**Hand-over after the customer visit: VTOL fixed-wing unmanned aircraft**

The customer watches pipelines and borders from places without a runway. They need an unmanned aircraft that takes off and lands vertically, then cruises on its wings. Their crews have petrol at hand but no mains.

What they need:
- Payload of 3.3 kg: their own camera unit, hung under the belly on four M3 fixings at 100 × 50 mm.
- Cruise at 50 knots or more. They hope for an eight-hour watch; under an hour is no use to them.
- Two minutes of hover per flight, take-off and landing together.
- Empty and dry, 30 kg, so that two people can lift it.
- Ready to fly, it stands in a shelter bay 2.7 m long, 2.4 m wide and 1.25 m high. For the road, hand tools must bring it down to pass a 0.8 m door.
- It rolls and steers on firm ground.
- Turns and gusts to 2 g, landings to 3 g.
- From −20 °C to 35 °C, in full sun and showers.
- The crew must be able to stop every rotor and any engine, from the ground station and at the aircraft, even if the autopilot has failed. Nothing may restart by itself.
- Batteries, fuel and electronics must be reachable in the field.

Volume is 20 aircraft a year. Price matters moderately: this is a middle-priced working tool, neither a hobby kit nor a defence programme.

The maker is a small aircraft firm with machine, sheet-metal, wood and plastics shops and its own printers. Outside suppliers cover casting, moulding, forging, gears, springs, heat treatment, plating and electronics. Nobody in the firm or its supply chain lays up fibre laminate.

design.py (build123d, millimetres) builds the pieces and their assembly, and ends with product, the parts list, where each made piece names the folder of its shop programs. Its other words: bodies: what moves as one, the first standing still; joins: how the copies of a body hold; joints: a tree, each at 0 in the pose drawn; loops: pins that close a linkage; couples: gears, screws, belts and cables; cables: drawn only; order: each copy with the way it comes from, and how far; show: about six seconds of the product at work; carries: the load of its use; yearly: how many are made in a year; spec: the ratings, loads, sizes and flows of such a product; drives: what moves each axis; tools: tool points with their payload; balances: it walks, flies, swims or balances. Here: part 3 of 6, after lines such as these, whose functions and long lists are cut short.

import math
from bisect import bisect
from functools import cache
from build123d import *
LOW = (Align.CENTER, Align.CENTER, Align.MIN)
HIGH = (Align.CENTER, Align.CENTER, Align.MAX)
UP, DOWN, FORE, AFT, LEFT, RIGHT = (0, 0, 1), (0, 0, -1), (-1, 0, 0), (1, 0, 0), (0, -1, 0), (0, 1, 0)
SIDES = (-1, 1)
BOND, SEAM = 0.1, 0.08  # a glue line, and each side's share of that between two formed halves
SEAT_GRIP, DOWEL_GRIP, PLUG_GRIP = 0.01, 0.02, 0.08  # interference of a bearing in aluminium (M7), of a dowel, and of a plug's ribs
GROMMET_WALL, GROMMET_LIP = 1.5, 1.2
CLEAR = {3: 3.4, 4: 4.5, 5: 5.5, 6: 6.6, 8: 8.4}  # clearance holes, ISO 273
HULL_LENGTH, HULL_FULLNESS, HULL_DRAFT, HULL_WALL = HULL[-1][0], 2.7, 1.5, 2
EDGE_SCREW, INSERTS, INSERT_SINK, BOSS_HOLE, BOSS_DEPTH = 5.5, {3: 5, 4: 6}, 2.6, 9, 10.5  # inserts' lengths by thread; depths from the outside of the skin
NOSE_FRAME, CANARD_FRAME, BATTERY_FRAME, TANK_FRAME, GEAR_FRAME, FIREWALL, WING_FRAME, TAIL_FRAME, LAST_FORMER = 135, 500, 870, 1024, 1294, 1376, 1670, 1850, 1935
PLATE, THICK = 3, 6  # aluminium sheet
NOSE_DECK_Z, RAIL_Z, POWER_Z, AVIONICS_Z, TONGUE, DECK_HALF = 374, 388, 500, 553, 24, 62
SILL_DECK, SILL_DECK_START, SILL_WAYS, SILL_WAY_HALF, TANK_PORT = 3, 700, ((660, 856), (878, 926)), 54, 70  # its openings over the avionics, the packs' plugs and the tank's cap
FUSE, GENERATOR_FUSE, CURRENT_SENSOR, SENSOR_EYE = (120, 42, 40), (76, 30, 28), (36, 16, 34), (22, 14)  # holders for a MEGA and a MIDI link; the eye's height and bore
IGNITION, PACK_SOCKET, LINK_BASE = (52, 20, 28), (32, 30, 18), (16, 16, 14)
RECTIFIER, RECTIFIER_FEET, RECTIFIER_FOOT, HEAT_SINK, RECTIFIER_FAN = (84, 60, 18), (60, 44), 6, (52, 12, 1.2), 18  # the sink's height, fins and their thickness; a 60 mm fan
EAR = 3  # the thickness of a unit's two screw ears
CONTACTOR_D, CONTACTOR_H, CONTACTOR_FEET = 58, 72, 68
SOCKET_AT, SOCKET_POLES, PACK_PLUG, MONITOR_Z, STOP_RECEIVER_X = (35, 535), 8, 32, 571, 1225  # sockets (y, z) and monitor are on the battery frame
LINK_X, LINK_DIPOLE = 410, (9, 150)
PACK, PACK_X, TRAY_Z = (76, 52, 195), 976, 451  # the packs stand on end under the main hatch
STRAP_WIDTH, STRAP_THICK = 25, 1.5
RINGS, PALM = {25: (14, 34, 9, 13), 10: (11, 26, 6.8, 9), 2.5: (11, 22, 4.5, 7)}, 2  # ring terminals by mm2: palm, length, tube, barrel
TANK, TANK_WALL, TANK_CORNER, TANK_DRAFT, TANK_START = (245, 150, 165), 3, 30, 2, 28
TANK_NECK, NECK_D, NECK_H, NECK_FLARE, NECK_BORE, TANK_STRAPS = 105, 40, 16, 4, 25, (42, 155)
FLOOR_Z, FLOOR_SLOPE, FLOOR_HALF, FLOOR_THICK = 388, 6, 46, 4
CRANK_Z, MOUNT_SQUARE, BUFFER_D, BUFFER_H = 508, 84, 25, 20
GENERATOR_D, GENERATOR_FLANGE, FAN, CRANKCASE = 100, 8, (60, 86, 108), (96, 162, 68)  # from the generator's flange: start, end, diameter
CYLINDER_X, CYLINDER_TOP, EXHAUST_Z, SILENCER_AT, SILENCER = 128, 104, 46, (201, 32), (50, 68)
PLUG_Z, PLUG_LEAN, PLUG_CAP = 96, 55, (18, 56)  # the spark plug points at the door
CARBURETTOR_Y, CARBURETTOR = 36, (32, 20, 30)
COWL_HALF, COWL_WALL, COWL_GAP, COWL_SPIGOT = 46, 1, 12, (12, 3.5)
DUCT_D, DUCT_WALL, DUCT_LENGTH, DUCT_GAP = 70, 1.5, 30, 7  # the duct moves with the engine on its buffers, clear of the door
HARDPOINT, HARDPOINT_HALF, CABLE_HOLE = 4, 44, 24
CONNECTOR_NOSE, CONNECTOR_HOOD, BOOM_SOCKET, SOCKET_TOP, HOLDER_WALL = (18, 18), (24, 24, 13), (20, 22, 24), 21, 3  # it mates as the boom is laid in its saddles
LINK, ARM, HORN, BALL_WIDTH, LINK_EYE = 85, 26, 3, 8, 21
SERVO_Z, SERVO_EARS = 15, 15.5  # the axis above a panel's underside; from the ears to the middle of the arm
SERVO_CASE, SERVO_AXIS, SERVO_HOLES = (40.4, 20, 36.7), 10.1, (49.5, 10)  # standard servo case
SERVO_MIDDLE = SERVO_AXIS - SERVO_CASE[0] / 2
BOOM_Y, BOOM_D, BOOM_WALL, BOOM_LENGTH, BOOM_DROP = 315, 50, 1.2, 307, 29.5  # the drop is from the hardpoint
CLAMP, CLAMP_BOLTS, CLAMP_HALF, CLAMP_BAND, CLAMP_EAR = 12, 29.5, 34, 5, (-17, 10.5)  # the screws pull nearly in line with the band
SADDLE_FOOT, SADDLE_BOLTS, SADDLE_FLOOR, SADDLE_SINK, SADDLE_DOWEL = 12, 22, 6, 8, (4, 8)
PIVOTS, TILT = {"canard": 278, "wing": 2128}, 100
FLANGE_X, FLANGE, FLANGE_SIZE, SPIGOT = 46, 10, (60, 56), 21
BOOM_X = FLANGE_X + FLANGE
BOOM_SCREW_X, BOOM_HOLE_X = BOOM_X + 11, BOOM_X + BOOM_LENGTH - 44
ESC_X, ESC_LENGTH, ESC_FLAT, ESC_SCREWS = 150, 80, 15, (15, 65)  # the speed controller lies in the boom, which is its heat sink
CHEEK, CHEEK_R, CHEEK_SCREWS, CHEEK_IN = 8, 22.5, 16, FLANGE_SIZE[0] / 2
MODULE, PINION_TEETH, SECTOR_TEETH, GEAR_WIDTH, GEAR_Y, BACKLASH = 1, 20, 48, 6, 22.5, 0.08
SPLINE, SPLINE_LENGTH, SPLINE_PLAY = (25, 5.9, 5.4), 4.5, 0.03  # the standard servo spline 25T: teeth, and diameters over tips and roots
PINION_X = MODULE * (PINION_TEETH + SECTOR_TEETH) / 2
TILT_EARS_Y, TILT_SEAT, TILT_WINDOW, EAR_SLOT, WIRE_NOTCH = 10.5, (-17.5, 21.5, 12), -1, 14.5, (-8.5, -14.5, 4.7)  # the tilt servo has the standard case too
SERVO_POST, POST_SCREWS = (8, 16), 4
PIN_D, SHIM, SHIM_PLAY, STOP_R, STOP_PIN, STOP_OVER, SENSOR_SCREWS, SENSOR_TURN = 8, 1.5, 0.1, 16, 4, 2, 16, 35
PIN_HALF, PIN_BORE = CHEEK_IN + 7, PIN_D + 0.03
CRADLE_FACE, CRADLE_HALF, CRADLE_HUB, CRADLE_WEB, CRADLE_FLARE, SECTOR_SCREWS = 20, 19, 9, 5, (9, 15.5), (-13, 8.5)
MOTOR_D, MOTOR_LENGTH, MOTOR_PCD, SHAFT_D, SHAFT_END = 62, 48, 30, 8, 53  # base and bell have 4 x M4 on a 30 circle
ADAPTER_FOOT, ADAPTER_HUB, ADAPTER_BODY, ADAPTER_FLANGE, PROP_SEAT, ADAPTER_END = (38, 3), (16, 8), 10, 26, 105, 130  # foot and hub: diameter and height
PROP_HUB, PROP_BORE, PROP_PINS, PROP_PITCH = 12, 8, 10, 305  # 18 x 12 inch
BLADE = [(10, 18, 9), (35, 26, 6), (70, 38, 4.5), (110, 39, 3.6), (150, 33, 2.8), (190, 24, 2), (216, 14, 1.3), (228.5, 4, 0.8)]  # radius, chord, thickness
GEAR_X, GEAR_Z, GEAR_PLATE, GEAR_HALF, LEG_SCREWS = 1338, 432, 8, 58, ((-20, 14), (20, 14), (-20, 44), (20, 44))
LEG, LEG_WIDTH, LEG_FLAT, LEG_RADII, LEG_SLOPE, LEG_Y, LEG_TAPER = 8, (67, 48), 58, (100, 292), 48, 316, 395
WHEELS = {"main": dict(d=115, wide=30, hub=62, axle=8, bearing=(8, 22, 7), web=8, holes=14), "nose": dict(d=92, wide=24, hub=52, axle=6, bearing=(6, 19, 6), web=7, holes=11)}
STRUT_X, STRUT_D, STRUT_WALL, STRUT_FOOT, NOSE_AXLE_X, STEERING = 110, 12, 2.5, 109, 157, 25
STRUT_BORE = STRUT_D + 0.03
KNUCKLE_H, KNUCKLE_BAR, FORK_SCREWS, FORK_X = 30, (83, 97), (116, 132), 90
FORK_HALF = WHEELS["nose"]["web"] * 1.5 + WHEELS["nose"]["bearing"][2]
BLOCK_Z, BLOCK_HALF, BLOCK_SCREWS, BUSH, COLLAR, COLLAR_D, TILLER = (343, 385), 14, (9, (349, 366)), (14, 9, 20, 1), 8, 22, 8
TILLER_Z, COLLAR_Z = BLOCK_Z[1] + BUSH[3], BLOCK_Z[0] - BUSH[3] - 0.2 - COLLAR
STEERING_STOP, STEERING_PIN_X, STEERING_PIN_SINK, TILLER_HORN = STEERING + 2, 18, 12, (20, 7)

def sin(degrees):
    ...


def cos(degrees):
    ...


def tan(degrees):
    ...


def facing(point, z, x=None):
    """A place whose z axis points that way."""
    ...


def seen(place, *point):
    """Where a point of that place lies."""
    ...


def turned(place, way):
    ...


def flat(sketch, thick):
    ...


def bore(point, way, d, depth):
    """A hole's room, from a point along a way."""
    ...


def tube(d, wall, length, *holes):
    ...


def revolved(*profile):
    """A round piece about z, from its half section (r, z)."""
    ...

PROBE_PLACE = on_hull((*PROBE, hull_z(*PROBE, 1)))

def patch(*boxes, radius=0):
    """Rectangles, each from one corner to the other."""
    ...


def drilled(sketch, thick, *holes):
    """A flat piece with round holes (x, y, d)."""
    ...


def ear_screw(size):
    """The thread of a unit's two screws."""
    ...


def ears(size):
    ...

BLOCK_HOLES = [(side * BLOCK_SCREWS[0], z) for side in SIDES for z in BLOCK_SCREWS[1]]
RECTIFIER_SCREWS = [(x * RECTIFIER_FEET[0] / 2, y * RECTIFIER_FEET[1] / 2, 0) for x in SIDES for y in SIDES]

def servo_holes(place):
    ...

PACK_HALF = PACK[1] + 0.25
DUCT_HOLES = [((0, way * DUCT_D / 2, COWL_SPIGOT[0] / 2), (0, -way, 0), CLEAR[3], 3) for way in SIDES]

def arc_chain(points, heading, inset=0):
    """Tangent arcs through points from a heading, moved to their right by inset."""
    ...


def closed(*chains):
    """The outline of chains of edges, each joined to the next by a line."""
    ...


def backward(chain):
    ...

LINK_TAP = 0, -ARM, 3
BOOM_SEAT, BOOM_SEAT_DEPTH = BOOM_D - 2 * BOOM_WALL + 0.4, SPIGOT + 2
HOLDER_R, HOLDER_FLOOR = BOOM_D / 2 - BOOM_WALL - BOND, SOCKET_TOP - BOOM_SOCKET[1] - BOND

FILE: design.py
def make_socket_holder():
    """It slides into the boom and holds the socket under the boom's hole, toward +y."""
    wide, _, length = BOOM_SOCKET
    with BuildPart() as holder:
        with BuildSketch():
            add(patch((-wide / 2 - HOLDER_WALL, HOLDER_FLOOR - HOLDER_WALL, wide / 2 + HOLDER_WALL, BOOM_D), (-4, -BOOM_D, 4, 0)))
            add(patch((-wide / 2 - BOND, HOLDER_FLOOR, wide / 2 + BOND, BOOM_D)), mode=Mode.SUBTRACT)
            Circle(HOLDER_R, mode=Mode.INTERSECT)
        extrude(amount=length / 2, both=True)
        add(bore((0, -HOLDER_R, 0), RIGHT, 4, INSERTS[3] + 2), mode=Mode.SUBTRACT)
    return holder.part


def clamp_holes(x, d, top=BOOM_DROP, depth=BOOM_DROP):
    return [((way * x, top, CLAMP / 2), LEFT, d, depth) for way in SIDES]


CLAMP_HOLES = clamp_holes(CLAMP_BOLTS, CLEAR[4], CLAMP_EAR[1], CLAMP_EAR[1] - CLAMP_EAR[0] + 3)
SADDLE_PIN = (0, BOOM_DROP, CLAMP / 2), LEFT, SADDLE_DOWEL[0] - DOWEL_GRIP, SADDLE_DOWEL[1]


def saddle_outline():
    with BuildSketch() as outline:
        add(patch((-CLAMP_HALF, SADDLE_FOOT, CLAMP_HALF, BOOM_DROP), radius=2))
        Circle(BOOM_D / 2, mode=Mode.SUBTRACT)
    return outline.sketch


def clamp_outline():
    with BuildSketch() as outline:
        Circle(BOOM_D / 2 + CLAMP_BAND)
        add(patch((-CLAMP_HALF, CLAMP_EAR[1], CLAMP_HALF, BOOM_D)), mode=Mode.SUBTRACT)
        add(patch((-CLAMP_HALF, CLAMP_EAR[0], CLAMP_HALF, CLAMP_EAR[1]), radius=0.5))
        fillet([v for v in outline.vertices() if abs(v.Y - CLAMP_EAR[0]) < 0.01 and abs(v.X) < CLAMP_BOLTS], 2.2)
        Circle(BOOM_D / 2, mode=Mode.SUBTRACT)
        Rectangle(BOOM_D, BOOM_D, align=(Align.CENTER, Align.MIN), mode=Mode.SUBTRACT)
    return outline.sketch


def make_boom_saddle():
    with BuildPart() as saddle:
        extrude(saddle_outline(), CLAMP)
        for holes in ([SADDLE_PIN], clamp_holes(CLAMP_BOLTS, 4), clamp_holes(SADDLE_BOLTS, CLEAR[4]), clamp_holes(SADDLE_BOLTS, SADDLE_SINK, BOOM_DROP - SADDLE_FLOOR)):
            add([bore(*hole) for hole in holes], mode=Mode.SUBTRACT)
    return saddle.part


def make_boom_clamp():
    with BuildPart() as clamp:
        extrude(clamp_outline(), CLAMP)
        add([bore(*hole) for hole in CLAMP_HOLES], mode=Mode.SUBTRACT)
    return clamp.part


SPIGOT_D = BOOM_SEAT - 0.15
PLUG_SCREWS = [((side * CHEEK_IN, way * CHEEK_SCREWS, FLANGE / 2), (-side, 0, 0), 4, 10) for side in SIDES for way in SIDES]
PLUG_DOWELS = [((side * CHEEK_IN, 0, FLANGE / 2), (-side, 0, 0), 4 - DOWEL_GRIP, 13) for side in SIDES]
TILT_SERVO = facing((PINION_X, TILT_EARS_Y, 0), RIGHT, FORE)
TILT_EAR_HOLES = sorted(tuple(seen(TILT_SERVO, x, y, 0)) for x, y, _ in servo_holes(Location()))  # two on the post, then two on the plug
PLUG_SERVO_TAPS = [((y, z, x - FLANGE_X), FORE, 3, 8) for x, y, z in TILT_EAR_HOLES[2:]]
PLUG_BOOM_TAPS = [((0, way * SPIGOT_D / 2, BOOM_SCREW_X - FLANGE_X), (0, -way, 0), 4, 13) for way in SIDES]


def plug_flange():
    return patch((-CHEEK_IN, -FLANGE_SIZE[1] / 2, CHEEK_IN, FLANGE_SIZE[1] / 2), radius=6)


SERVO_SEAT_DEPTH = PINION_X + SERVO_CASE[0] - SERVO_AXIS - FLANGE_X


def plug_window(edge=TILT_WINDOW):
    """From the plain cheek's side to that edge, with a notch for the motor's leads."""
    (y, z, r), (start, _, half) = WIRE_NOTCH, TILT_SEAT
    with BuildSketch() as window:
        add(patch((start, -half, edge, half), radius=4.5))
        with Locations((y, z + 4)):
            SlotCenterToCenter(8, 2 * r, rotation=90)
    return window.sketch


def ear_slot():
    """The servo's rear ear lies on its floor, and a key reaches the screws until the boom is on."""
    return patch((TILT_EARS_Y, -EAR_SLOT, CHEEK_IN + 4, EAR_SLOT), radius=4.5)


def make_boom_plug():
    with BuildPart() as plug:
        extrude(plug_flange(), FLANGE)
        Cylinder(SPIGOT_D / 2, FLANGE + SPIGOT, align=LOW)
        chamfer(plug.faces().sort_by(Axis.Z)[-1].edges(), 0.5)
        extrude(plug_window(), FLANGE + SPIGOT, mode=Mode.SUBTRACT)
        extrude(Pos(0, 0, FLANGE) * ear_slot(), SPIGOT, mode=Mode.SUBTRACT)
        extrude(plug_window(TILT_SEAT[1]), SERVO_SEAT_DEPTH, mode=Mode.SUBTRACT)  # the servo stands on this seat's floor, which sets the gears' centre distance
        add([bore(*hole) for hole in PLUG_SCREWS + PLUG_DOWELS + PLUG_SERVO_TAPS + PLUG_BOOM_TAPS], mode=Mode.SUBTRACT)
    return plug.part


POST_X, POST_LENGTH = TILT_EAR_HOLES[0][0], CHEEK_IN + TILT_EARS_Y
POST_HOLES = [(POST_X, way * POST_SCREWS) for way in SIDES]
POST_TAPS = [((0, y, 0), UP, 4, 12) for _, y in POST_HOLES] + [((0, z, POST_LENGTH), DOWN, 3, 8) for _, _, z in TILT_EAR_HOLES[:2]]


def make_servo_post():
    """It stands on the plain cheek and carries the tilt servo's front ear."""
    with BuildPart() as post:
        Box(*SERVO_POST, POST_LENGTH, align=LOW)
        add([bore(*hole) for hole in POST_TAPS], mode=Mode.SUBTRACT)
    return post.part


TILT_BEARING, CHEEK_EYE, CHEEK_PORT = (8, 22, 7), 17, 11  # bearing 608
CHEEK_PORTS = [(PINION_X, 0), *[(PINION_X + 4, way * 14) for way in SIDES]]  # the first lies over the pinion's screw
CHEEK_HOLES = [(FLANGE_X + FLANGE / 2, way * CHEEK_SCREWS) for way in SIDES]
CHEEK_DOWEL = FLANGE_X + FLANGE / 2, 0
SENSOR_TAPS = [(way * SENSOR_SCREWS * cos(SENSOR_TURN), way * SENSOR_SCREWS * sin(SENSOR_TURN)) for way in SIDES]


def cheek_outline():
    with BuildSketch() as outline:
        Circle(CHEEK_R)
        Rectangle(BOOM_X, 2 * CHEEK_R, align=(Align.MIN, Align.CENTER))
    return outline.sketch


def stop_slot():
    """The pin's play stops the head 0.7 degrees past full tilt, where a front blade still clears the canard by 15 mm."""
    with BuildSketch() as slot:
        SlotArc(Edge.make_circle(STOP_R, start_angle=180 - TILT, end_angle=180 + STOP_OVER), STOP_PIN + 0.4)
    return slot.sketch


def cheek(stop):
    """The face at z = CHEEK looks inward."""
    with BuildPart() as plate:
        extrude(cheek_outline(), CHEEK)
        with Locations((0, 0, CHEEK)):
            CounterBoreHole(CHEEK_EYE / 2, (TILT_BEARING[1] - SEAT_GRIP) / 2, TILT_BEARING[2])
            chamfer(plate.faces().sort_by(Axis.Z)[-1].inner_wires()[0].edges(), 0.3)
            with Locations(*CHEEK_HOLES, *POST_HOLES * (not stop)):
                Hole(CLEAR[4] / 2)
            with Locations(CHEEK_DOWEL):
                Hole(4.03 / 2)
            with Locations(*CHEEK_PORTS):
                Hole(CHEEK_PORT / 2)
            if stop:
                with Locations(*SENSOR_TAPS):
                    Hole(3 / 2)
        if stop:
            extrude(stop_slot(), CHEEK, dir=UP, mode=Mode.SUBTRACT)
    return plate.part


def make_plain_cheek():
    return cheek(False)


def make_stop_cheek():
    return cheek(True)


CRADLE_LENGTH = GEAR_Y + CHEEK_IN - SHIM  # z runs from the gear's side
MOTOR_SCREWS = [(u * MOTOR_PCD / 2 * cos(45), v * MOTOR_PCD / 2 * sin(45)) for u in SIDES for v in SIDES]
SECTOR_HOLES = [(SECTOR_SCREWS[0], way * SECTOR_SCREWS[1]) for way in SIDES]
SECTOR_TAP, STOP_HOLE = 11, 8  # depths
CRADLE_SET_SCREW = (0, 0, GEAR_Y), AFT, 4, CRADLE_HUB + 1


def cradle_outline():
    """Its waist clears the servo's ear and post at full tilt."""
    with BuildSketch() as outline:
        with BuildLine():
            ThreePointArc((0, -CRADLE_HUB), (CRADLE_HUB, 0), (0, CRADLE_HUB))
            flank = (0, CRADLE_HUB), (-CRADLE_FLARE[0], CRADLE_HUB), (-CRADLE_FLARE[1], CRADLE_HALF), (-CRADLE_FACE, CRADLE_HALF)
            Polyline(*flank, *[(x, -y) for x, y in flank[::-1]])
        make_face()
        fillet([v for v in outline.vertices() if abs(v.X + CRADLE_FLARE[0]) < 0.01], 8.5)
    return outline.sketch


def make_cradle():
    with BuildPart() as cradle:
        extrude(cradle_outline(), CRADLE_LENGTH, dir=UP)
        add(bore((0, 0, 0), UP, PIN_BORE, CRADLE_LENGTH), mode=Mode.SUBTRACT)
        add([bore((x, y, 0), UP, 3, SECTOR_TAP) for x, y in SECTOR_HOLES], mode=Mode.SUBTRACT)
        add([bore((-STOP_R, 0, 0), UP, STOP_PIN - DOWEL_GRIP, STOP_HOLE), bore(*CRADLE_SET_SCREW)], mode=Mode.SUBTRACT)
        for u, v in MOTOR_SCREWS:
            add(bore((-CRADLE_FACE, u, GEAR_Y + v), AFT, CLEAR[4], CRADLE_WEB), mode=Mode.SUBTRACT)
            add(bore((CRADLE_WEB - CRADLE_FACE, u, GEAR_Y + v), AFT, 8, 30), mode=Mode.SUBTRACT)
    return cradle.part


def gear_outline(teeth):
    """Involute teeth, 20 degrees; one is centred on +x."""
    pitch = MODULE * teeth / 2
    base, root, tip = pitch * cos(20), pitch - 1.25 * MODULE, pitch + MODULE
    involute = lambda r: math.sqrt((r / base) ** 2 - 1) - math.acos(base / r)
    half = lambda r: (math.pi * MODULE / 2 - BACKLASH) / (2 * pitch) + involute(pitch) - involute(max(r, base))
    point = lambda r, a: (r * math.cos(a), r * math.sin(a))
    start, step = max(root, base), 2 * math.pi / teeth
    with BuildSketch() as outline:
        with BuildLine():
            for a in (k * step for k in range(teeth)):
                for way in SIDES:
                    ThreePointArc(*[point(r, a + way * half(r)) for r in (start, (start + tip) / 2, tip)])
                    if root < base:
                        Line(point(root, a + way * half(root)), point(base, a + way * half(base)))
                ThreePointArc(*[point(tip, a + way * half(tip)) for way in (-1, 0, 1)])
                ThreePointArc(point(root, a + half(root)), point(root, a + step / 2), point(root, a + step - half(root)))
        make_face()
    return outline.sketch


SECTOR_FLAT, SECTOR_WINDOW, SECTOR_WINDOWS, SECTOR_SINK = 19.3, 8, [(13 * cos(a), 13 * sin(a)) for a in (-75, -25, 25, 75)], 6.8


def make_sector_gear():
    with BuildPart() as gear:
        extrude(gear_outline(SECTOR_TEETH), GEAR_WIDTH, dir=UP)
        split(bisect_by=Plane.YZ.offset(-SECTOR_FLAT))
        with Locations((0, 0, GEAR_WIDTH)):
            Hole(PIN_BORE / 2)
            with Locations((-STOP_R, 0)):
                Hole((STOP_PIN + DOWEL_GRIP) / 2)
            with Locations(*SECTOR_WINDOWS):
                Hole(SECTOR_WINDOW / 2)
            with Locations(*SECTOR_HOLES):
                CounterSinkHole(CLEAR[3] / 2, SECTOR_SINK / 2, counter_sink_angle=90)
    return gear.part


def spline_corners(play=0):
    """The servo's spline, or its bore."""
    teeth, *diameters = SPLINE
    return [((diameters[k % 2] + play) / 2 * cos(180 * k / teeth), (diameters[k % 2] + play) / 2 * sin(180 * k / teeth)) for k in range(2 * teeth)]


def make_pinion():
    with BuildPart() as pinion:
        extrude(gear_outline(PINION_TEETH), GEAR_WIDTH, dir=UP)
        with BuildSketch():
            Polygon(*spline_corners(SPLINE_PLAY), align=None)
        extrude(amount=GEAR_WIDTH, mode=Mode.SUBTRACT)
    return pinion.part


PIN_FLAT, PIN_CHAMFER, MAGNET = (0.6, 8), 0.4, (5, 2)  # the flat's depth and length


def make_pivot_pin():
    r = PIN_D / 2
    with BuildPart() as pin:
        add(revolved((0, -PIN_HALF), (r - PIN_CHAMFER, -PIN_HALF), (r, PIN_CHAMFER - PIN_HALF), (r, PIN_HALF - PIN_CHAMFER), (r - PIN_CHAMFER, PIN_HALF), (0, PIN_HALF)))
        add(bore((0, 0, PIN_HALF), DOWN, MAGNET[0] + 0.1, MAGNET[1]), mode=Mode.SUBTRACT)
        with Locations((PIN_D - PIN_FLAT[0], 0, 0)):
            Box(PIN_D, PIN_D, PIN_FLAT[1], mode=Mode.SUBTRACT)
    return pin.part


ADAPTER_BORE, ADAPTER_FIT, ADAPTER_CONE, ADAPTER_THREAD = SHAFT_END - MOTOR_LENGTH + 1, SHAFT_D + 0.02, (PROP_SEAT - 14, PROP_SEAT - 5), 17
ADAPTER_PIN_HOLES = [((0, way * PROP_PINS, PROP_SEAT), DOWN, 3 - DOWEL_GRIP, 11) for way in SIDES]
ADAPTER_HOLES = [((x, y, MOTOR_LENGTH), UP, CLEAR[4], ADAPTER_FOOT[1]) for x, y in MOTOR_SCREWS]
ADAPTER_PROFILE = [(d / 2, z) for d, z in ((ADAPTER_FOOT[0], MOTOR_LENGTH), (ADAPTER_FOOT[0], MOTOR_LENGTH + ADAPTER_FOOT[1]), (ADAPTER_HUB[0], MOTOR_LENGTH + ADAPTER_FOOT[1]),
                                           (ADAPTER_HUB[0], MOTOR_LENGTH + ADAPTER_HUB[1]), (ADAPTER_BODY, MOTOR_LENGTH + ADAPTER_HUB[1] + 6), (ADAPTER_BODY, ADAPTER_CONE[0]),
                                           (ADAPTER_FLANGE, ADAPTER_CONE[1]), (ADAPTER_FLANGE, PROP_SEAT))]


def make_propeller_adapter():
    """z from the motor's base. The stub of the motor's shaft centres it, and four screws in the bell take thrust and torque."""
    with BuildPart() as adapter:
        add(revolved((0, MOTOR_LENGTH), *ADAPTER_PROFILE, (PROP_BORE / 2, PROP_SEAT), (PROP_BORE / 2, ADAPTER_END - 1), (PROP_BORE / 2 - 1, ADAPTER_END), (0, ADAPTER_END)))
        add([bore((0, 0, MOTOR_LENGTH), UP, ADAPTER_FIT, ADAPTER_BORE), *[bore(*hole) for hole in ADAPTER_HOLES + ADAPTER_PIN_HOLES]], mode=Mode.SUBTRACT)
    return adapter.part


# ---------------------------------------------------------------- landing gear

LEG_START, AXLE_Z = 2, WHEELS["main"]["d"] / 2
LEG_STRAIGHT = (LEG_Y - LEG_FLAT - (LEG_RADII[0] + LEG) * sin(LEG_SLOPE) - (LEG_RADII[1] + LEG) * (1 - sin(LEG_SLOPE))) / cos(LEG_SLOPE)


def leg_line(inset):
    """The right leg from behind, that far under its outer face."""
    a = Vector(LEG_FLAT, GEAR_Z)
    b = a + Vector(sin(LEG_SLOPE), cos(LEG_SLOPE) - 1) * (LEG_RADII[0] + LEG)
    c = b + Vector(cos(LEG_SLOPE), -sin(LEG_SLOPE)) * LEG_STRAIGHT
    d = c + Vector(1 - sin(LEG_SLOPE), -cos(LEG_SLOPE)) * (LEG_RADII[1] + LEG)
    return arc_chain([(LEG_START, GEAR_Z), *[(p.X, p.Y) for p in (a, b, c, d)], (LEG_Y, AXLE_Z - LEG_WIDTH[1] / 2)], 0, inset)


def leg_width(z):
    return LEG_WIDTH[1] + (LEG_WIDTH[0] - LEG_WIDTH[1]) * min((z - AXLE_Z) / (LEG_TAPER - AXLE_Z), 1)


def make_main_leg():
    with BuildPart() as leg:
        extrude(Plane.YZ * Face(closed(leg_line(0), backward(leg_line(LEG)))), LEG_WIDTH[0], both=True)
        with BuildSketch(Plane.XZ):
            with BuildLine():
                Polyline(*[(side * leg_width(z) / 2, z) for side in SIDES for z in (AXLE_Z, LEG_TAPER, GEAR_Z + 1)[::-side]])
                ThreePointArc((-LEG_WIDTH[1] / 2, AXLE_Z), (0, AXLE_Z - LEG_WIDTH[1] / 2 + 0.5), (LEG_WIDTH[1] / 2, AXLE_Z))
            make_face()
        extrude(amount=2 * LEG_Y, both=True, mode=Mode.INTERSECT)
        add([bore((x, y, GEAR_Z), DOWN, CLEAR[6], LEG) for x, y in LEG_SCREWS], mode=Mode.SUBTRACT)
        add(bore((0, LEG_Y, AXLE_Z), LEFT, CLEAR[8], LEG), mode=Mode.SUBTRACT)
    return leg.part


RIM_LIP, RIM_DEPTH = 3, 2


def hub_holes(w):
    r = (w["hub"] / 2 - RIM_DEPTH + w["bearing"][1] / 2) / 2
    return [((r * cos(a), r * sin(a), w["wide"] / 2), DOWN, w["holes"], w["wide"]) for a in range(0, 360, 60)]


def wheel_hub(w):
    half, rim, seat, web = w["wide"] / 2, w["hub"] / 2, (w["bearing"][1] - SEAT_GRIP) / 2, w["web"] / 2
    side = [(seat - 2, web), (seat, web), (seat, half - 0.5), (seat + 0.5, half), (rim - 0.5, half), (rim, half - 0.5), (rim, half - RIM_LIP), (rim - RIM_DEPTH, half - RIM_LIP)]
    with BuildPart() as hub:
        add(revolved(*side, *[(r, -z) for r, z in side[::-1]]))
        add([bore(*hole) for hole in hub_holes(w)], mode=Mode.SUBTRACT)
    return hub.part


def make_main_hub():
    return wheel_hub(WHEELS["main"])


def make_nose_hub():
    return wheel_hub(WHEELS["nose"])

STRUT_LENGTH = round(TILLER_Z + TILLER - STRUT_FOOT + 1)
STRUT_HOLES = [((0, STRUT_D / 2, KNUCKLE_H / 2), LEFT, 4 - DOWEL_GRIP, STRUT_D), ((STRUT_D / 2, 0, TILLER_Z + TILLER / 2 - STRUT_FOOT), FORE, 3 - DOWEL_GRIP, STRUT_D)]
STRUT_DIMPLE = (-STRUT_D / 2, 0, COLLAR_Z + COLLAR / 2 - STRUT_FOOT), AFT, 4.1, 1.2  # the collar's screw stands in it and carries the nose


def make_nose_strut():
    return tube(STRUT_D, STRUT_WALL, STRUT_LENGTH, *STRUT_HOLES, STRUT_DIMPLE)


KNUCKLE_BOSS = 10
KNUCKLE_TAPS = [((FORK_X - STRUT_X, side * FORK_HALF, z - STRUT_FOOT), (0, -side, 0), 4, 9) for side in SIDES for z in FORK_SCREWS]
KNUCKLE_PIN = (0, KNUCKLE_BOSS, KNUCKLE_H / 2), LEFT, 4 - DOWEL_GRIP, 2 * KNUCKLE_BOSS


def knuckle_outline():
    front, back = (x - STRUT_X for x in KNUCKLE_BAR)
    with BuildSketch() as outline:
        add(patch((front, -FORK_HALF, back, FORK_HALF), (back, -KNUCKLE_BOSS, 0, KNUCKLE_BOSS)))
        Circle(KNUCKLE_BOSS)
        fillet([v for v in outline.vertices() if abs(v.X - back) < 0.01 and abs(v.Y) < FORK_HALF - 1], 4.5)
    return outline.sketch


def make_knuckle():
    with BuildPart() as knuckle:
        extrude(knuckle_outline(), KNUCKLE_H)
        add([bore(*hole) for hole in [((0, 0, 0), UP, STRUT_BORE, KNUCKLE_H), KNUCKLE_PIN, *KNUCKLE_TAPS]], mode=Mode.SUBTRACT)
    return knuckle.part


NOSE_AXLE = NOSE_AXLE_X, WHEELS["nose"]["d"] / 2


def make_fork_plate():
    knee, top = (FORK_X, FORK_SCREWS[0]), (FORK_X, FORK_SCREWS[1])
    with BuildSketch() as plate:
        SlotCenterPoint((Vector(knee) + Vector(NOSE_AXLE)) / 2, knee, 16)
        SlotCenterPoint((Vector(knee) + Vector(top)) / 2, top, 14)
    return drilled(plate.sketch, PLATE, (*knee, CLEAR[4]), (*top, CLEAR[4]), (*NOSE_AXLE, CLEAR[6]))


BLOCK_H = BLOCK_Z[1] - BLOCK_Z[0]
BLOCK_TAPS = [((NOSE_FRAME - STRUT_X, y, z - BLOCK_Z[0]), FORE, 4, 12) for y, z in BLOCK_HOLES]
BLOCK_PIN = (STEERING_PIN_X, 0, BLOCK_H), DOWN, STOP_PIN - DOWEL_GRIP, STEERING_PIN_SINK + 1


def block_outline():
    with BuildSketch() as outline:
        add(patch((-12, -BLOCK_HALF, NOSE_FRAME - STRUT_X, BLOCK_HALF)))
        fillet(outline.vertices().group_by(Axis.X)[0], 10)
    return outline.sketch


def make_steering_block():
    with BuildPart() as block:
        extrude(block_outline(), BLOCK_H)
        add([bore(*hole) for hole in [((0, 0, 0), UP, BUSH[0], BLOCK_H), BLOCK_PIN, *BLOCK_TAPS]], mode=Mode.SUBTRACT)
    return block.part


TILLER_BOSS = 12
TILLER_PIN = (TILLER_BOSS, 0, TILLER / 2), FORE, 3, 2 * TILLER_BOSS


def tiller_outline():
    """Its two horns meet the pin in the steering block, long before the linkage comes to its dead point."""
    reach, wide = TILLER_HORN
    angle = STEERING_STOP + math.degrees(math.asin((wide + STOP_PIN) / 2 / STEERING_PIN_X))
    with BuildSketch() as outline:
        Circle(TILLER_BOSS)
        with Locations((0, -ARM / 2)):
            SlotCenterToCenter(ARM, 9, rotation=90)
        with PolarLocations(reach / 2, 2, -angle, 2 * angle, endpoint=True):
            SlotCenterToCenter(reach, wide)
    return outline.sketch


def make_tiller():
    with BuildPart() as tiller:
        add(drilled(tiller_outline(), TILLER, (0, 0, STRUT_BORE), LINK_TAP))
        add(bore(*TILLER_PIN), mode=Mode.SUBTRACT)
    return tiller.part


# ---------------------------------------------------------------- bought parts

def headed(d, length, head, key, depth, top):
    with BuildPart() as screw:
        add(revolved((0, -length), (0.38 * d, -length), (d / 2, 0.12 * d - length), *head, (0, top)))
        with BuildSketch(Plane.XY.offset(top)):
            RegularPolygon(key / 2, 6, major_radius=False)
        extrude(amount=-depth, mode=Mode.SUBTRACT)
    return screw.part


def cap_screw(d, length):
    r, key = {3: (2.75, 2.5), 4: (3.5, 3), 5: (4.25, 4), 6: (5, 5), 8: (6.5, 6)}[d]
    return headed(d, length, [(d / 2, 0), (r, 0), (r, 0.9 * d), (0.9 * r, d)], key, 0.55 * d, d)


def button_screw(d, length):
    r, key = {3: (2.85, 2), 4: (3.8, 2.5), 5: (4.75, 3), 6: (5.25, 4)}[d]
    return headed(d, length, [(d / 2, 0), (r, 0), (r, 0.08 * d), (0.9 * r, 0.22 * d), (0.72 * r, 0.42 * d), (0.48 * r, 0.55 * d)], key, 0.33 * d, 0.55 * d)


def flanged_screw(d, length):
    r, key, flange = {3: (3.45, 2, 0.7), 4: (4.7, 2.5, 0.8)}[d]
    return headed(d, length, [(d / 2, 0), (r, 0), (r, flange / 2), (0.75 * r, flange), (0.6 * r, 0.42 * d), (0.4 * r, 0.55 * d)], key, 0.33 * d, 0.55 * d)


def sunk_screw(length):
    return headed(3, length, [(1.5, -1.86), (3.36, 0)], 2, 1.3, 0)


def set_screw(d, length):
    return headed(d, length, [(d / 2, 0)], d / 2, d / 2, 0)


def lock_nut(d):
    flats, body, height = {6: (10, 5.2, 7), 8: (13, 6.8, 9.2)}[d]
    with BuildPart() as nut:
        with BuildSketch():
            RegularPolygon(flats / 2, 6, major_radius=False)
        extrude(amount=body)
        with Locations((0, 0, body)):
            Cone(0.47 * flats, 0.4 * flats, height - body, align=LOW)
        Hole(d / 2)
    return nut.part


def jam_nut():
    with BuildPart() as nut:
        with BuildSketch():
            RegularPolygon(2.75, 6, major_radius=False)
        extrude(amount=2.4)
        Hole(1.5)
    return nut.part


def ring(bore_d, outside, height):
    return tube(outside, (outside - bore_d) / 2, height)


def dowel(d, length):
    return revolved((0, 0), (0.4 * d, 0), (d / 2, 0.1 * d), (d / 2, length - 0.1 * d), (0.4 * d, length), (0, length))


def insert(d):
    return revolved((d / 2, 0), (d / 2 + 0.5, 0), (d / 2 + 0.5, -INSERTS[d]), (d / 2, -INSERTS[d]))


RACE = {8: 12.5, 6: 10.2}


def inner_ring(d, outside, width):
    return ring(d, RACE[d], width)


def outer_ring(d, outside, width):
    r, seal, out = RACE[d] / 2 + 0.05, outside / 2 - 2, outside / 2
    return revolved((r, 0.3), (seal, 0.3), (seal, 0), (out, 0), (out, width), (seal, width), (seal, width - 0.3), (r, width - 0.3))


def tyre(w):
    half, rim = w["wide"] / 2, w["hub"] / 2
    with BuildPart() as rubber:
        with BuildSketch(Plane.XZ):
            add(patch((rim, -half, w["d"] / 2, half), (rim - RIM_DEPTH, RIM_LIP - half, rim, half - RIM_LIP)))
        revolve(axis=Axis.Z)
        fillet(rubber.edges().filter_by(GeomType.CIRCLE).group_by(SortBy.RADIUS)[-1], half - 2)
    return rubber.part


def make_flanged_bush():
    outside, length, flange, thick = BUSH
    return revolved((STRUT_D / 2 + 0.03, thick), (flange / 2, thick), (flange / 2, 0), (outside / 2, 0), (outside / 2, thick - length), (STRUT_D / 2 + 0.03, thick - length))


def make_shaft_collar():
    with BuildPart() as collar:
        add(ring(STRUT_BORE, COLLAR_D, COLLAR))
        add(bore((0, 0, COLLAR / 2), FORE, 4, COLLAR_D), mode=Mode.SUBTRACT)
    return collar.part


def make_boom_cap():
    """Its ribs are drawn as they lie folded in the tube"""
    inside = BOOM_D - 2 * BOOM_WALL
    with BuildPart() as cap:
        Cylinder(BOOM_D / 2, 5, align=LOW)
        fillet(cap.faces().sort_by(Axis.Z)[-1].edges(), 2)
        add([bore((0, 0, 0), DOWN, inside - 2.4, 17), *[bore((0, 0, -3.7 * k), UP, inside + PLUG_GRIP, 0.9) for k in range(1, 5)]])
        add(bore((0, 0, 0), DOWN, inside - 5.6, 17), mode=Mode.SUBTRACT)
    return cap.part


MOTOR_EXIT = 28  # where the leads leave, from the axis


def make_motor_base():
    r, top = MOTOR_D / 2 - 2, MOTOR_LENGTH - 8
    with BuildPart() as base:
        add(revolved((SHAFT_D / 2 + 0.03, 0), (r - 2, 0), (r, 2), (r, 8), (11, 8), (11, top), (SHAFT_D / 2 + 0.03, top)))
        with Locations((-MOTOR_EXIT, WIRE_NOTCH[0], 0)):
            Box(10, 12, 8, align=LOW)
        add([bore((x, y, 0), UP, 4, 7) for x, y in MOTOR_SCREWS], mode=Mode.SUBTRACT)
    return base.part


def make_motor_windings():
    with BuildPart() as stator:
        with BuildSketch(Plane.XY.offset(10)):
            Circle(17)
            with PolarLocations(21, 12):
                RectangleRounded(12, 7.6, 2)
            Circle(11, mode=Mode.SUBTRACT)
        extrude(amount=MOTOR_LENGTH - 19)
    return stator.part


def make_motor_bell():
    r, hub, roof = MOTOR_D / 2, MOTOR_LENGTH - 7.9, MOTOR_LENGTH - 6
    with BuildPart() as bell:
        add(revolved((0, 1), (SHAFT_D / 2, 1), (SHAFT_D / 2, hub), (8, hub), (8, roof), (r - 3, roof), (r - 3, 9), (r, 9), (r, roof + 1), (r - 7, MOTOR_LENGTH),
                     (SHAFT_D / 2, MOTOR_LENGTH), (SHAFT_D / 2, SHAFT_END - 0.5), (SHAFT_D / 2 - 0.5, SHAFT_END), (0, SHAFT_END)))
        with Locations((0, 0, MOTOR_LENGTH)):
            with PolarLocations(23, 8):
                Hole(4, 7)
            with Locations(*MOTOR_SCREWS):
                Hole(4 / 2, MOTOR_LENGTH - roof)
    return bell.part


def make_right_hand_propeller():
    sections = []
    for r, chord, thick in BLADE:
        pitch = min(math.degrees(math.atan2(PROP_PITCH, 2 * math.pi * r)), 0.8 * r)
        sections.append(Wire(Edge.make_ellipse(chord / 2, thick / 2, Plane((r, 0, 0), (0, cos(pitch), sin(pitch)), AFT))))
    blade = Pos(0, 0, PROP_HUB / 2) * Solid.make_loft(sections)
    with BuildPart() as prop:
        Cylinder(15, PROP_HUB, align=LOW)
        add([blade, blade.rotate(Axis.Z, 180)])
        Hole(PROP_BORE / 2 + 0.05)
        with Locations(*[(0, way * PROP_PINS, 0) for way in SIDES]):
            Hole(3.1 / 2)
    return prop.part


def make_left_hand_propeller():
    with BuildPart() as prop:
        mirror(make_right_hand_propeller(), about=Plane.XZ)
    return prop.part


ESC_D = BOOM_D - 2 * BOOM_WALL - 2 * BOND
ESC_TAPS = [((0, -ESC_D / 2, z), RIGHT, 3, 6) for z in ESC_SCREWS]


def make_speed_controller():
    """It lies in heat-conducting paste against the boom's wall; the tilt servo's harness passes over its flat."""
    with BuildPart() as controller:
        Cylinder(ESC_D / 2, ESC_LENGTH, align=LOW)
        chamfer(controller.edges().filter_by(GeomType.CIRCLE), 1)
        split(bisect_by=Plane.XZ.offset(-ESC_FLAT))
        add([bore(*hole) for hole in ESC_TAPS], mode=Mode.SUBTRACT)
    return controller.part


TILT_SHAFT_END = GEAR_Y + SPLINE_LENGTH - TILT_EARS_Y


def make_tilt_servo_output():
    """In its case's coordinates."""
    with BuildPart() as output:
        with BuildSketch(Plane.XY.offset(TILT_SHAFT_END)):
            Polygon(*spline_corners(), align=None)
        extrude(amount=-SPLINE_LENGTH)
        add(bore((0, 0, SERVO_TOP - 2.9), UP, SPLINE[1] + 0.02, TILT_SHAFT_END - SPLINE_LENGTH - SERVO_TOP + 2.9))
        add(bore((0, 0, TILT_SHAFT_END), DOWN, 3, 6), mode=Mode.SUBTRACT)
    return output.part


def make_boom_connector():
    """z = 0 on the hardpoint's underside; the leads come in at the side of its hood."""
    (d, length), r = CONNECTOR_NOSE, CABLE_HOLE / 2
    with BuildPart() as connector:
        add(revolved((0, -length), (d / 2 - 1.5, -length), (d / 2, 1.5 - length), (d / 2, 0), (r - BOND, 0), (r - BOND, HARDPOINT), (r + 2, HARDPOINT), (r + 2, HARDPOINT + 2), (0, HARDPOINT + 2)))
        with BuildSketch(Plane.XY.offset(HARDPOINT + 2)):
            RectangleRounded(*CONNECTOR_HOOD[:2], 2)
        extrude(amount=CONNECTOR_HOOD[2])
    return connector.part


def make_boom_socket():
    """In its holder's coordinates. Its contacts float by a millimetre, so that saddles and dowel alone place the boom."""
    with BuildPart() as socket:
        with Locations((0, SOCKET_TOP - BOOM_SOCKET[1] / 2, 0)):
            Box(*BOOM_SOCKET)
        add(bore((0, BOOM_DROP - CONNECTOR_NOSE[1] - 0.5, 0), RIGHT, CONNECTOR_NOSE[0] + 0.6, CONNECTOR_NOSE[1]), mode=Mode.SUBTRACT)
    return socket.part


MAGNET_CHAMFER = 0.2


def make_sensor_magnet():
    """Its poles lie across its diameter, so that its field turns with the pin."""
    with BuildPart() as magnet:
        Cylinder(MAGNET[0] / 2, MAGNET[1], align=LOW)
        chamfer(magnet.edges().filter_by(GeomType.CIRCLE), MAGNET_CHAMFER)
    return magnet.part


def make_angle_sensor():
    with BuildPart() as sensor:
        Cylinder(11, 6, align=LOW)
        with BuildSketch():
            SlotCenterToCenter(2 * SENSOR_SCREWS, 7)
            with Locations(*[(way * SENSOR_SCREWS, 0) for way in SIDES]):
                Circle(CLEAR[3] / 2, mode=Mode.SUBTRACT)
        extrude(amount=2)
    return sensor.part


SERVO_TOP, SERVO_EAR = 10, 2.5


def make_servo_case():
    """The ears' underside on z = 0, the long end toward -x."""
    length, wide, high = SERVO_CASE
    with BuildPart() as case:
        with Locations((SERVO_MIDDLE, 0, SERVO_TOP)):
            Box(length, wide, high, align=HIGH)
        fillet(case.edges().filter_by(Axis.Z), 1)
        with BuildSketch():
            with Locations((SERVO_MIDDLE, 0)):
                RectangleRounded(54.5, wide, 1.6)
            with Locations(*[hole[:2] for hole in servo_holes(Location())]):
                Circle(CLEAR[3] / 2, mode=Mode.SUBTRACT)
        extrude(amount=SERVO_EAR)
        add(bore((0, 0, SERVO_TOP), UP, 13, 1.6))
        add(bore((0, 0, SERVO_TOP - 3), UP, 5.96, 5), mode=Mode.SUBTRACT)
    return case.part


def make_servo_arm():
    """The servo's splined output with its aluminium arm, which points to +y."""
    with BuildPart() as arm:
        add(bore((0, 0, SERVO_TOP - 2.9), UP, 5.9, 8))
        add(bore((0, 0, SERVO_TOP + 2), UP, 11, SERVO_EARS + HORN / 2 - SERVO_TOP - 2))
        with BuildSketch(Plane.XY.offset(SERVO_EARS - HORN / 2)):
            with Locations((0, ARM / 2)):
                SlotCenterToCenter(ARM, 8, rotation=90)
            with Locations((0, ARM)):
                Circle(1.5, mode=Mode.SUBTRACT)
        extrude(amount=HORN)
    return arm.part


def make_link_body():
    """The ball's bore along z, the tapped shank toward +x."""
    with BuildPart() as link:
        Cylinder(6, 4.5)
        add(bore((4.5, 0, 0), AFT, 6, LINK_EYE - 4.5))
        add(bore((LINK_EYE, 0, 0), FORE, 3, 10), mode=Mode.SUBTRACT)
        Sphere(4, mode=Mode.SUBTRACT)
    return link.part


def make_link_ball():
    with BuildPart() as ball:
        Sphere(3.97)
        Cylinder(2.6, BALL_WIDTH)
        Hole(1.5)
    return ball.part


def unit(size, fins=0):
    """A cased unit with two screw ears, and cooling fins on top if wanted."""
    length, wide, high = size
    with BuildPart() as case:
        Box(length, wide, high, align=LOW)
        fillet(case.edges().filter_by(Axis.Z), 3)
        with BuildSketch():
            SlotCenterToCenter(2 * ears(size)[1][0], 2 * ear_screw(size) + 3)
            with Locations(*[ear[:2] for ear in ears(size)]):
                Circle(CLEAR[ear_screw(size)] / 2, mode=Mode.SUBTRACT)
        extrude(amount=EAR)
        if fins:
            with Locations((0, 0, high)):
                with GridLocations(0, wide / (fins + 1), 1, fins):
                    Box(length - 10, wide / (fins + 1) / 2, 4, align=HIGH, mode=Mode.SUBTRACT)
    return case.part


def make_current_sensor():
    with BuildPart() as sensor:
        add(unit(CURRENT_SENSOR))
        add(bore((0, -CURRENT_SENSOR[1] / 2, SENSOR_EYE[0]), RIGHT, SENSOR_EYE[1], CURRENT_SENSOR[1]), mode=Mode.SUBTRACT)
    return sensor.part


def make_rectifier():
    """On four feet, which keep its heat from the firewall. Its fan, at +x, faces the louvres and blows through 0.1 m2 of fins."""
    (length, wide, high), (sink, fins, fin) = RECTIFIER, HEAT_SINK
    top, pitch = RECTIFIER_FOOT + high + sink, (wide - fin) / (fins - 1)
    with BuildPart() as rectifier:
        with Locations((0, 0, RECTIFIER_FOOT)):
            Box(length, wide, high + sink, align=LOW)
        with Locations((0, 0, top - fin)):
            with GridLocations(0, pitch, 1, fins - 1):
                Box(length, pitch - fin, sink - 4, align=HIGH, mode=Mode.SUBTRACT)
        with BuildSketch(Plane.YZ.offset(length / 2)):
            with Locations((0, top - wide / 2)):
                RectangleRounded(wide, wide, 4)
                Circle(wide / 2 - 1.5, mode=Mode.SUBTRACT)
                Circle(12)
                with PolarLocations(0, 2, 45, 180):
                    Rectangle(wide, 2)
        extrude(amount=RECTIFIER_FAN)
        add([bore(foot, UP, 10, RECTIFIER_FOOT) for foot in RECTIFIER_SCREWS])
        add([bore(foot, UP, 4, RECTIFIER_FOOT + 1) for foot in RECTIFIER_SCREWS], mode=Mode.SUBTRACT)
    return rectifier.part


def make_link_antenna():
    """The radio's dipole stands in the empty nose, whose skin doesn't screen it."""
    with BuildPart() as antenna:
        add([unit(LINK_BASE), bore((0, 0, LINK_BASE[2]), UP, *LINK_DIPOLE)])
        fillet(antenna.faces().sort_by(Axis.Z)[-1].edges(), 3)
    return antenna.part


def make_pack_plug():
    """In its socket's coordinates, without its pins"""
    wide, deep, high = PACK_SOCKET
    with BuildPart() as plug:
        with Locations((0, (deep + PACK_PLUG) / 2, high / 2)):
            Box(wide - 2, PACK_PLUG, high - 2)
        fillet(plug.edges().filter_by(Axis.Y), 4)
    return plug.part


def make_contactor():
    with BuildPart() as contactor:
        Cylinder(CONTACTOR_D / 2, CONTACTOR_H, align=LOW)
        fillet(contactor.faces().sort_by(Axis.Z)[-1].edges(), 3)
        with BuildSketch():
            SlotCenterToCenter(CONTACTOR_FEET, 14)
        extrude(amount=EAR)
        for way in SIDES:
            add([bore((way * CONTACTOR_FEET / 2, 0, EAR), UP, 13, CONTACTOR_H), bore((way * CONTACTOR_FEET / 2, 0, 0), UP, CLEAR[5], EAR)], mode=Mode.SUBTRACT)
    return contactor.part


def brick(size, radius=3):
    with BuildPart() as block:
        Box(*size, align=LOW)
        fillet(block.edges().filter_by(Axis.X), radius)
    return block.part


DECK_POST = AVIONICS_Z - POWER_Z - PLATE


def standoff(length):
    with BuildPart() as post:
        with BuildSketch():
            RegularPolygon(2.75, 6, major_radius=False)
        extrude(amount=length)
        add(bore((0, 0, 0), DOWN, 3, 6))
        add(bore((0, 0, length), DOWN, 3, 6), mode=Mode.SUBTRACT)
    return post.part


def ring_end(size):
    """Where the wire leaves a ring terminal."""
    palm, length, tube_d, _ = RINGS[size]
    return length - palm / 2, 0, tube_d / 2 + 0.2


def ring_terminal(size):
    palm, length, tube_d, barrel = RINGS[size]
    neck = ring_end(size)[0] - barrel + 1
    with BuildPart() as terminal:
        with BuildSketch():
            with BuildLine():
                eye = ThreePointArc((0, palm / 2), (-palm / 2, 0), (0, -palm / 2))
                Polyline(eye @ 1, (palm / 2, -palm / 2), (neck, -0.4 * tube_d), (neck, 0.4 * tube_d), (palm / 2, palm / 2), eye @ 0)
            make_face()
            Circle(6.4 / 2, mode=Mode.SUBTRACT)
        extrude(amount=PALM, dir=UP)
        add(bore(ring_end(size), FORE, tube_d, barrel))
    return terminal.part


def strap(inside):
    """Webbing round an outline, along x."""
    with BuildSketch() as band:
        add(inside)
        offset(amount=STRAP_THICK)
        add(inside, mode=Mode.SUBTRACT)
    return flat(band.sketch, STRAP_WIDTH)


def make_battery_strap():
    return strap(patch((-PACK_HALF, 0, PACK_HALF, FLOOR_THICK + PACK[2])))


def make_tank_strap():
    half, high, r = TANK[1] / 2, TANK[2], TANK_CORNER
    low = (half - r) * tan(TANK_DRAFT) + r
    with BuildSketch() as inside:
        with BuildLine():
            for side in SIDES:
                knee = ThreePointArc(*[(side * (half - r + r * sin(a)), low - r * cos(a) - 0.2) for a in (35, 62, 90)])
                shoulder = ThreePointArc(*[(side * (half - r + r * sin(a)), high - low + r * cos(a) + 0.1) for a in (90, 45, TANK_DRAFT)])
                Polyline((0, -FLOOR_THICK), (side * FLOOR_HALF, -FLOOR_THICK), knee @ 0)
                Line(knee @ 1, shoulder @ 0)
                Line(shoulder @ 1, (0, high))
        make_face()
    return strap(inside.sketch)


def on_cap(angle, r):
    return r * cos(angle), r * sin(angle), 6


def make_tank_cap():
    """With its nipples for feed, filling and vent; its screw draws the foot up and swells the bung."""
    with BuildPart() as cap:
        add(revolved((0, -14), (11, -14), (11, -12), (7, -12), (7, 0), (17, 0), (17, 10), (15, 12), (0, 12)))
        add([bore(on_cap(angle, 15), (cos(angle), sin(angle), 0), d, 10) for angle, d in ((0, 5), (45, 5), (90, 4))])
    return cap.part


def make_tank_bung():
    r = NECK_BORE / 2 + 0.9  # the neck squeezes it by 14%
    return revolved((7, 0), (r, 0), (r, -4.5), (r + 1, -7), (11, -12), (7, -12))


def barb(place, d):
    """It points up, inside the skin."""
    return Vector(0, 0, -10), turned(place.inverse(), UP), d, 14


def flush_elbow(place, d, hose):
    """z stands out from the skin; its flange is bonded inside."""
    r, seat = d / 2, -HULL_WALL - 0.15
    with BuildPart() as elbow:
        add(revolved((r / 2, 0), (r - BOND, 0), (r - BOND, seat), (r + 3, seat), (r + 3, -4), (r + 0.5, -4), (r + 0.5, -13), (0, -13), (0, -7), (r / 2, -7)))
        add(bore(*barb(place, hose)))
    return elbow.part


def make_buffer_stud():
    return revolved((0, -18), (2.4, -18), (3, -17.3), (3, 0), (BUFFER_D / 2 - 0.3, 0), (BUFFER_D / 2 - 0.3, 2), (0, 2))


def make_buffer_rubber():
    return revolved((0, 2), (BUFFER_D / 2, 2), (BUFFER_D / 2, BUFFER_H - 2), (4.7, BUFFER_H - 2), (4.7, BUFFER_H - 7), (0, BUFFER_H - 7))


def make_buffer_nut():
    return revolved((0, BUFFER_H - 7), (4.7, BUFFER_H - 7), (4.7, BUFFER_H - 2), (BUFFER_D / 2 - 0.3, BUFFER_H - 2), (BUFFER_D / 2 - 0.3, BUFFER_H), (3, BUFFER_H), (3, BUFFER_H - 6), (0, BUFFER_H - 6))


def about_crank(start, end, d, play=0):
    return bore((start - play, 0, 0), AFT, d + 2 * play, end - start + 2 * play)


def make_generator():
    """x from its flange along the crankshaft. The fan draws air through it and blows it up into the cowl."""
    with BuildPart() as generator:
        with BuildSketch(Plane.YZ):
            RectangleRounded(MOUNT_SQUARE + 18, MOUNT_SQUARE + 18, 9)
            with GridLocations(MOUNT_SQUARE, MOUNT_SQUARE, 2, 2):
                Circle(6 / 2, mode=Mode.SUBTRACT)
        extrude(amount=GENERATOR_FLANGE)
        add([about_crank(0, FAN[0], GENERATOR_D), about_crank(*FAN)])
        with Locations(Plane.YZ.offset(34) * Rot(0, 0, 10)):
            with PolarLocations(GENERATOR_D / 2, 18):
                Box(12, 8, 40, mode=Mode.SUBTRACT)
        with Locations((FAN[0] + 14, 0, FAN[2] / 2)):
            Box(20, 76, 44, mode=Mode.SUBTRACT)  # the fan's outlet
    return generator.part


CRANK_NOSE = FAN[1], CRANKCASE[0], 44
PLUG_WAY = Vector(0, sin(PLUG_LEAN), cos(PLUG_LEAN))
EXHAUST_JOINT = SILENCER_AT[0] - SILENCER[0] / 2


def make_engine():
    with BuildPart() as engine:
        add([about_crank(*CRANK_NOSE), about_crank(*CRANKCASE), bore((CYLINDER_X, 0, 0), UP, 52, CYLINDER_TOP), bore((CYLINDER_X, 0, 0), RIGHT, 26, CARBURETTOR_Y)])
        with Locations(*[(CYLINDER_X, 0, z) for z in range(40, CYLINDER_TOP, 7)]):
            Cylinder(COWL_HALF - 5, 2.5)
        add([bore((CYLINDER_X, 0, PLUG_Z), PLUG_WAY, *PLUG_CAP), bore((CYLINDER_X, 0, EXHAUST_Z), AFT, 22, EXHAUST_JOINT - CYLINDER_X)])
    return engine.part


def make_carburettor():
    """With its own fuel pump; the air filter lies ahead of it and the throttle servo behind."""
    length, wide, high = CARBURETTOR
    with BuildPart() as carburettor:
        with Locations((CYLINDER_X, CARBURETTOR_Y + wide / 2, 0)):
            Box(length, wide, high)
            with Locations((length / 2 + 6, 0, 0)):
                Box(12, wide, high - 6)
        add(bore((CYLINDER_X - length / 2, CARBURETTOR_Y + wide / 2 + 2, 0), FORE, 24, 20))
    return carburettor.part


def make_silencer():
    """It lies across, in the cowl's stream. Its pipe leaves through the duct and points down and out, away from the wing."""
    (x, z), (d, length), way = SILENCER_AT, SILENCER, Vector(1, 2, -2).normalized()
    knee = Vector(x, COWL_HALF + DUCT_LENGTH + 14, z)
    with BuildPart() as silencer:
        add(bore((x, -length / 2, z), RIGHT, d, length))
        fillet(silencer.edges().filter_by(GeomType.CIRCLE), 8)
        add(bore((EXHAUST_JOINT, 0, EXHAUST_Z), AFT, 20, d / 2))
        with BuildLine() as pipe:
            FilletPolyline((x, length / 2, z), knee, knee + way * 30, radius=20)
        with BuildSketch(Plane((x, length / 2, z), z_dir=RIGHT)):
            Circle(9)
            Circle(8, mode=Mode.SUBTRACT)
        sweep(path=pipe.line)
    return silencer.part


COWL_OUTLET = facing((SILENCER_AT[0], COWL_HALF, SILENCER_AT[1]), RIGHT, FORE)
COWL_TAPS = [(seen(COWL_OUTLET, 0, at[1] + way[1] * (DUCT_WALL + BOND), at[2]), turned(COWL_OUTLET, way), 3, COWL_SPIGOT[1]) for at, way, _, _ in DUCT_HOLES]


def make_engine_cowl():
    """It leads the fan's air over cylinder and silencer, and shields the skin from both."""
    r, floor, roof, spigot = SILENCER[0] / 2 + COWL_GAP, 20, CYLINDER_TOP + 8, DUCT_D - 2 * DUCT_WALL - 2 * BOND
    with BuildPart() as cowl:
        for inset, mode in ((0, Mode.ADD), (COWL_WALL, Mode.SUBTRACT)):
            with BuildSketch(Plane.XZ):
                with BuildLine():
                    drum = CenterArc(SILENCER_AT, r - inset, 200, 195)
                    front = FAN[0] + 2 + inset
                    Polyline(drum @ 1, (CYLINDER_X + 52, roof - 1.5 * inset), (FAN[1] - 2, roof - inset), (front, roof - 28), (front, floor + inset), (CRANKCASE[1], floor + inset), drum @ 0)
                make_face()
            extrude(amount=COWL_HALF - inset, both=True, mode=mode)
        add(bore(COWL_OUTLET.position, RIGHT, spigot, COWL_SPIGOT[0]))
        add(bore(seen(COWL_OUTLET, 0, 0, -2), RIGHT, spigot - 2 * COWL_SPIGOT[1], COWL_SPIGOT[0] + 2), mode=Mode.SUBTRACT)
        add([about_crank(*FAN), about_crank(*CRANK_NOSE, 1), about_crank(*CRANKCASE), bore((CYLINDER_X, 0, PLUG_Z), PLUG_WAY, PLUG_CAP[0] + 6, PLUG_CAP[1])], mode=Mode.SUBTRACT)
        add([bore(at, way, d, depth + 1) for at, way, d, depth in COWL_TAPS], mode=Mode.SUBTRACT)
    return cowl.part


def puck(d, high, stud=0):
    with BuildPart() as antenna:
        with Locations((0, 0, stud)):
            Cylinder(d / 2, high, align=LOW)
        fillet(antenna.faces().sort_by(Axis.Z)[-1].edges(), 3)
        if stud:
            add([bore((0, 0, 0), UP, 14, stud), bore((0, 0, 0), DOWN, 5, THICK)])
    return antenna.part


def make_vane():
    """z stands out from the skin."""
    with BuildPart() as vane:
        add(revolved((0, -4), (3.95, -4), (3.95, 0), (16, 0), (15, 5), (6, 9), (6, 16), (0, 16)))
        add([bore((-52, 0, 13), AFT, 3, 112), bore((54, 0, 13), AFT, 8, 10)])
        with BuildSketch(Plane.XY.offset(12)):
            with BuildLine():
                FilletPolyline((-34, -10), (-16, -30), (4, -12), (44, -4), (16, 22), (-26, 8), radius=6, close=True)
            make_face()
        extrude(amount=2)
    return vane.part


def make_probe():
    """z stands out from the skin; the mast is set upright on its foot."""
    up, aft = (turned(PROBE_PLACE.inverse(), way) for way in (UP, AFT))
    with BuildPart() as probe:
        add(revolved((0, -7), (3.95, -7), (3.95, 0), (10, 0), (9.5, 2), (6, 7), (3, 9), (0, 9)))
        add([bore(up * 3, up, 4, 41), bore(up * 44 - aft * 52, aft, 4.4, 112), bore(up * 44 - aft * 54, aft, 7, 18)])
    return probe.part


def make_arming_plug():
    """The socket is bonded in and the plug pulls out of it; one piece"""
    return revolved((0, -14), (7.95, -14), (7.95, 0), (11, 0), (11, 2), (7, 3), (7, 14), (5, 16), (0, 16))


def make_start_button():
    """z stands out from the skin; its nut is left off and its thread is bonded in"""
    return revolved((0, -12), (5.95, -12), (5.95, 0), (8, 0), (7.5, 1.5), (4, 1.5), (4, 3), (0, 3))


def make_port_plug():
    """It shuts the sill deck's opening over the tank's cap."""
    r, lip = TANK_PORT / 2, 2
    return revolved((0, SILL_DECK + 1.5), (r + lip, SILL_DECK + 1.5), (r + lip, SILL_DECK), (r, SILL_DECK), (r, 0), (r + lip, 0), (r, -2), (r - 3, -2), (r - 3, SILL_DECK), (0, SILL_DECK))


def grommet(length, width, panel=PLATE):
    """For a hole or slot of that size."""
    def outline(grow):
        with BuildSketch() as sketch:
            SlotOverall(length + 2 * grow, width + 2 * grow) if length > width else Circle(width / 2 + grow)
        return sketch.sketch
    with BuildPart() as rubber:
        extrude(outline(0), panel, dir=UP)
        for z in (-GROMMET_LIP, panel):
            extrude(Pos(0, 0, z) * outline(GROMMET_LIP), GROMMET_LIP, dir=UP)
        extrude(outline(-GROMMET_WALL), 2 * panel, both=True, mode=Mode.SUBTRACT)
    return rubber.part
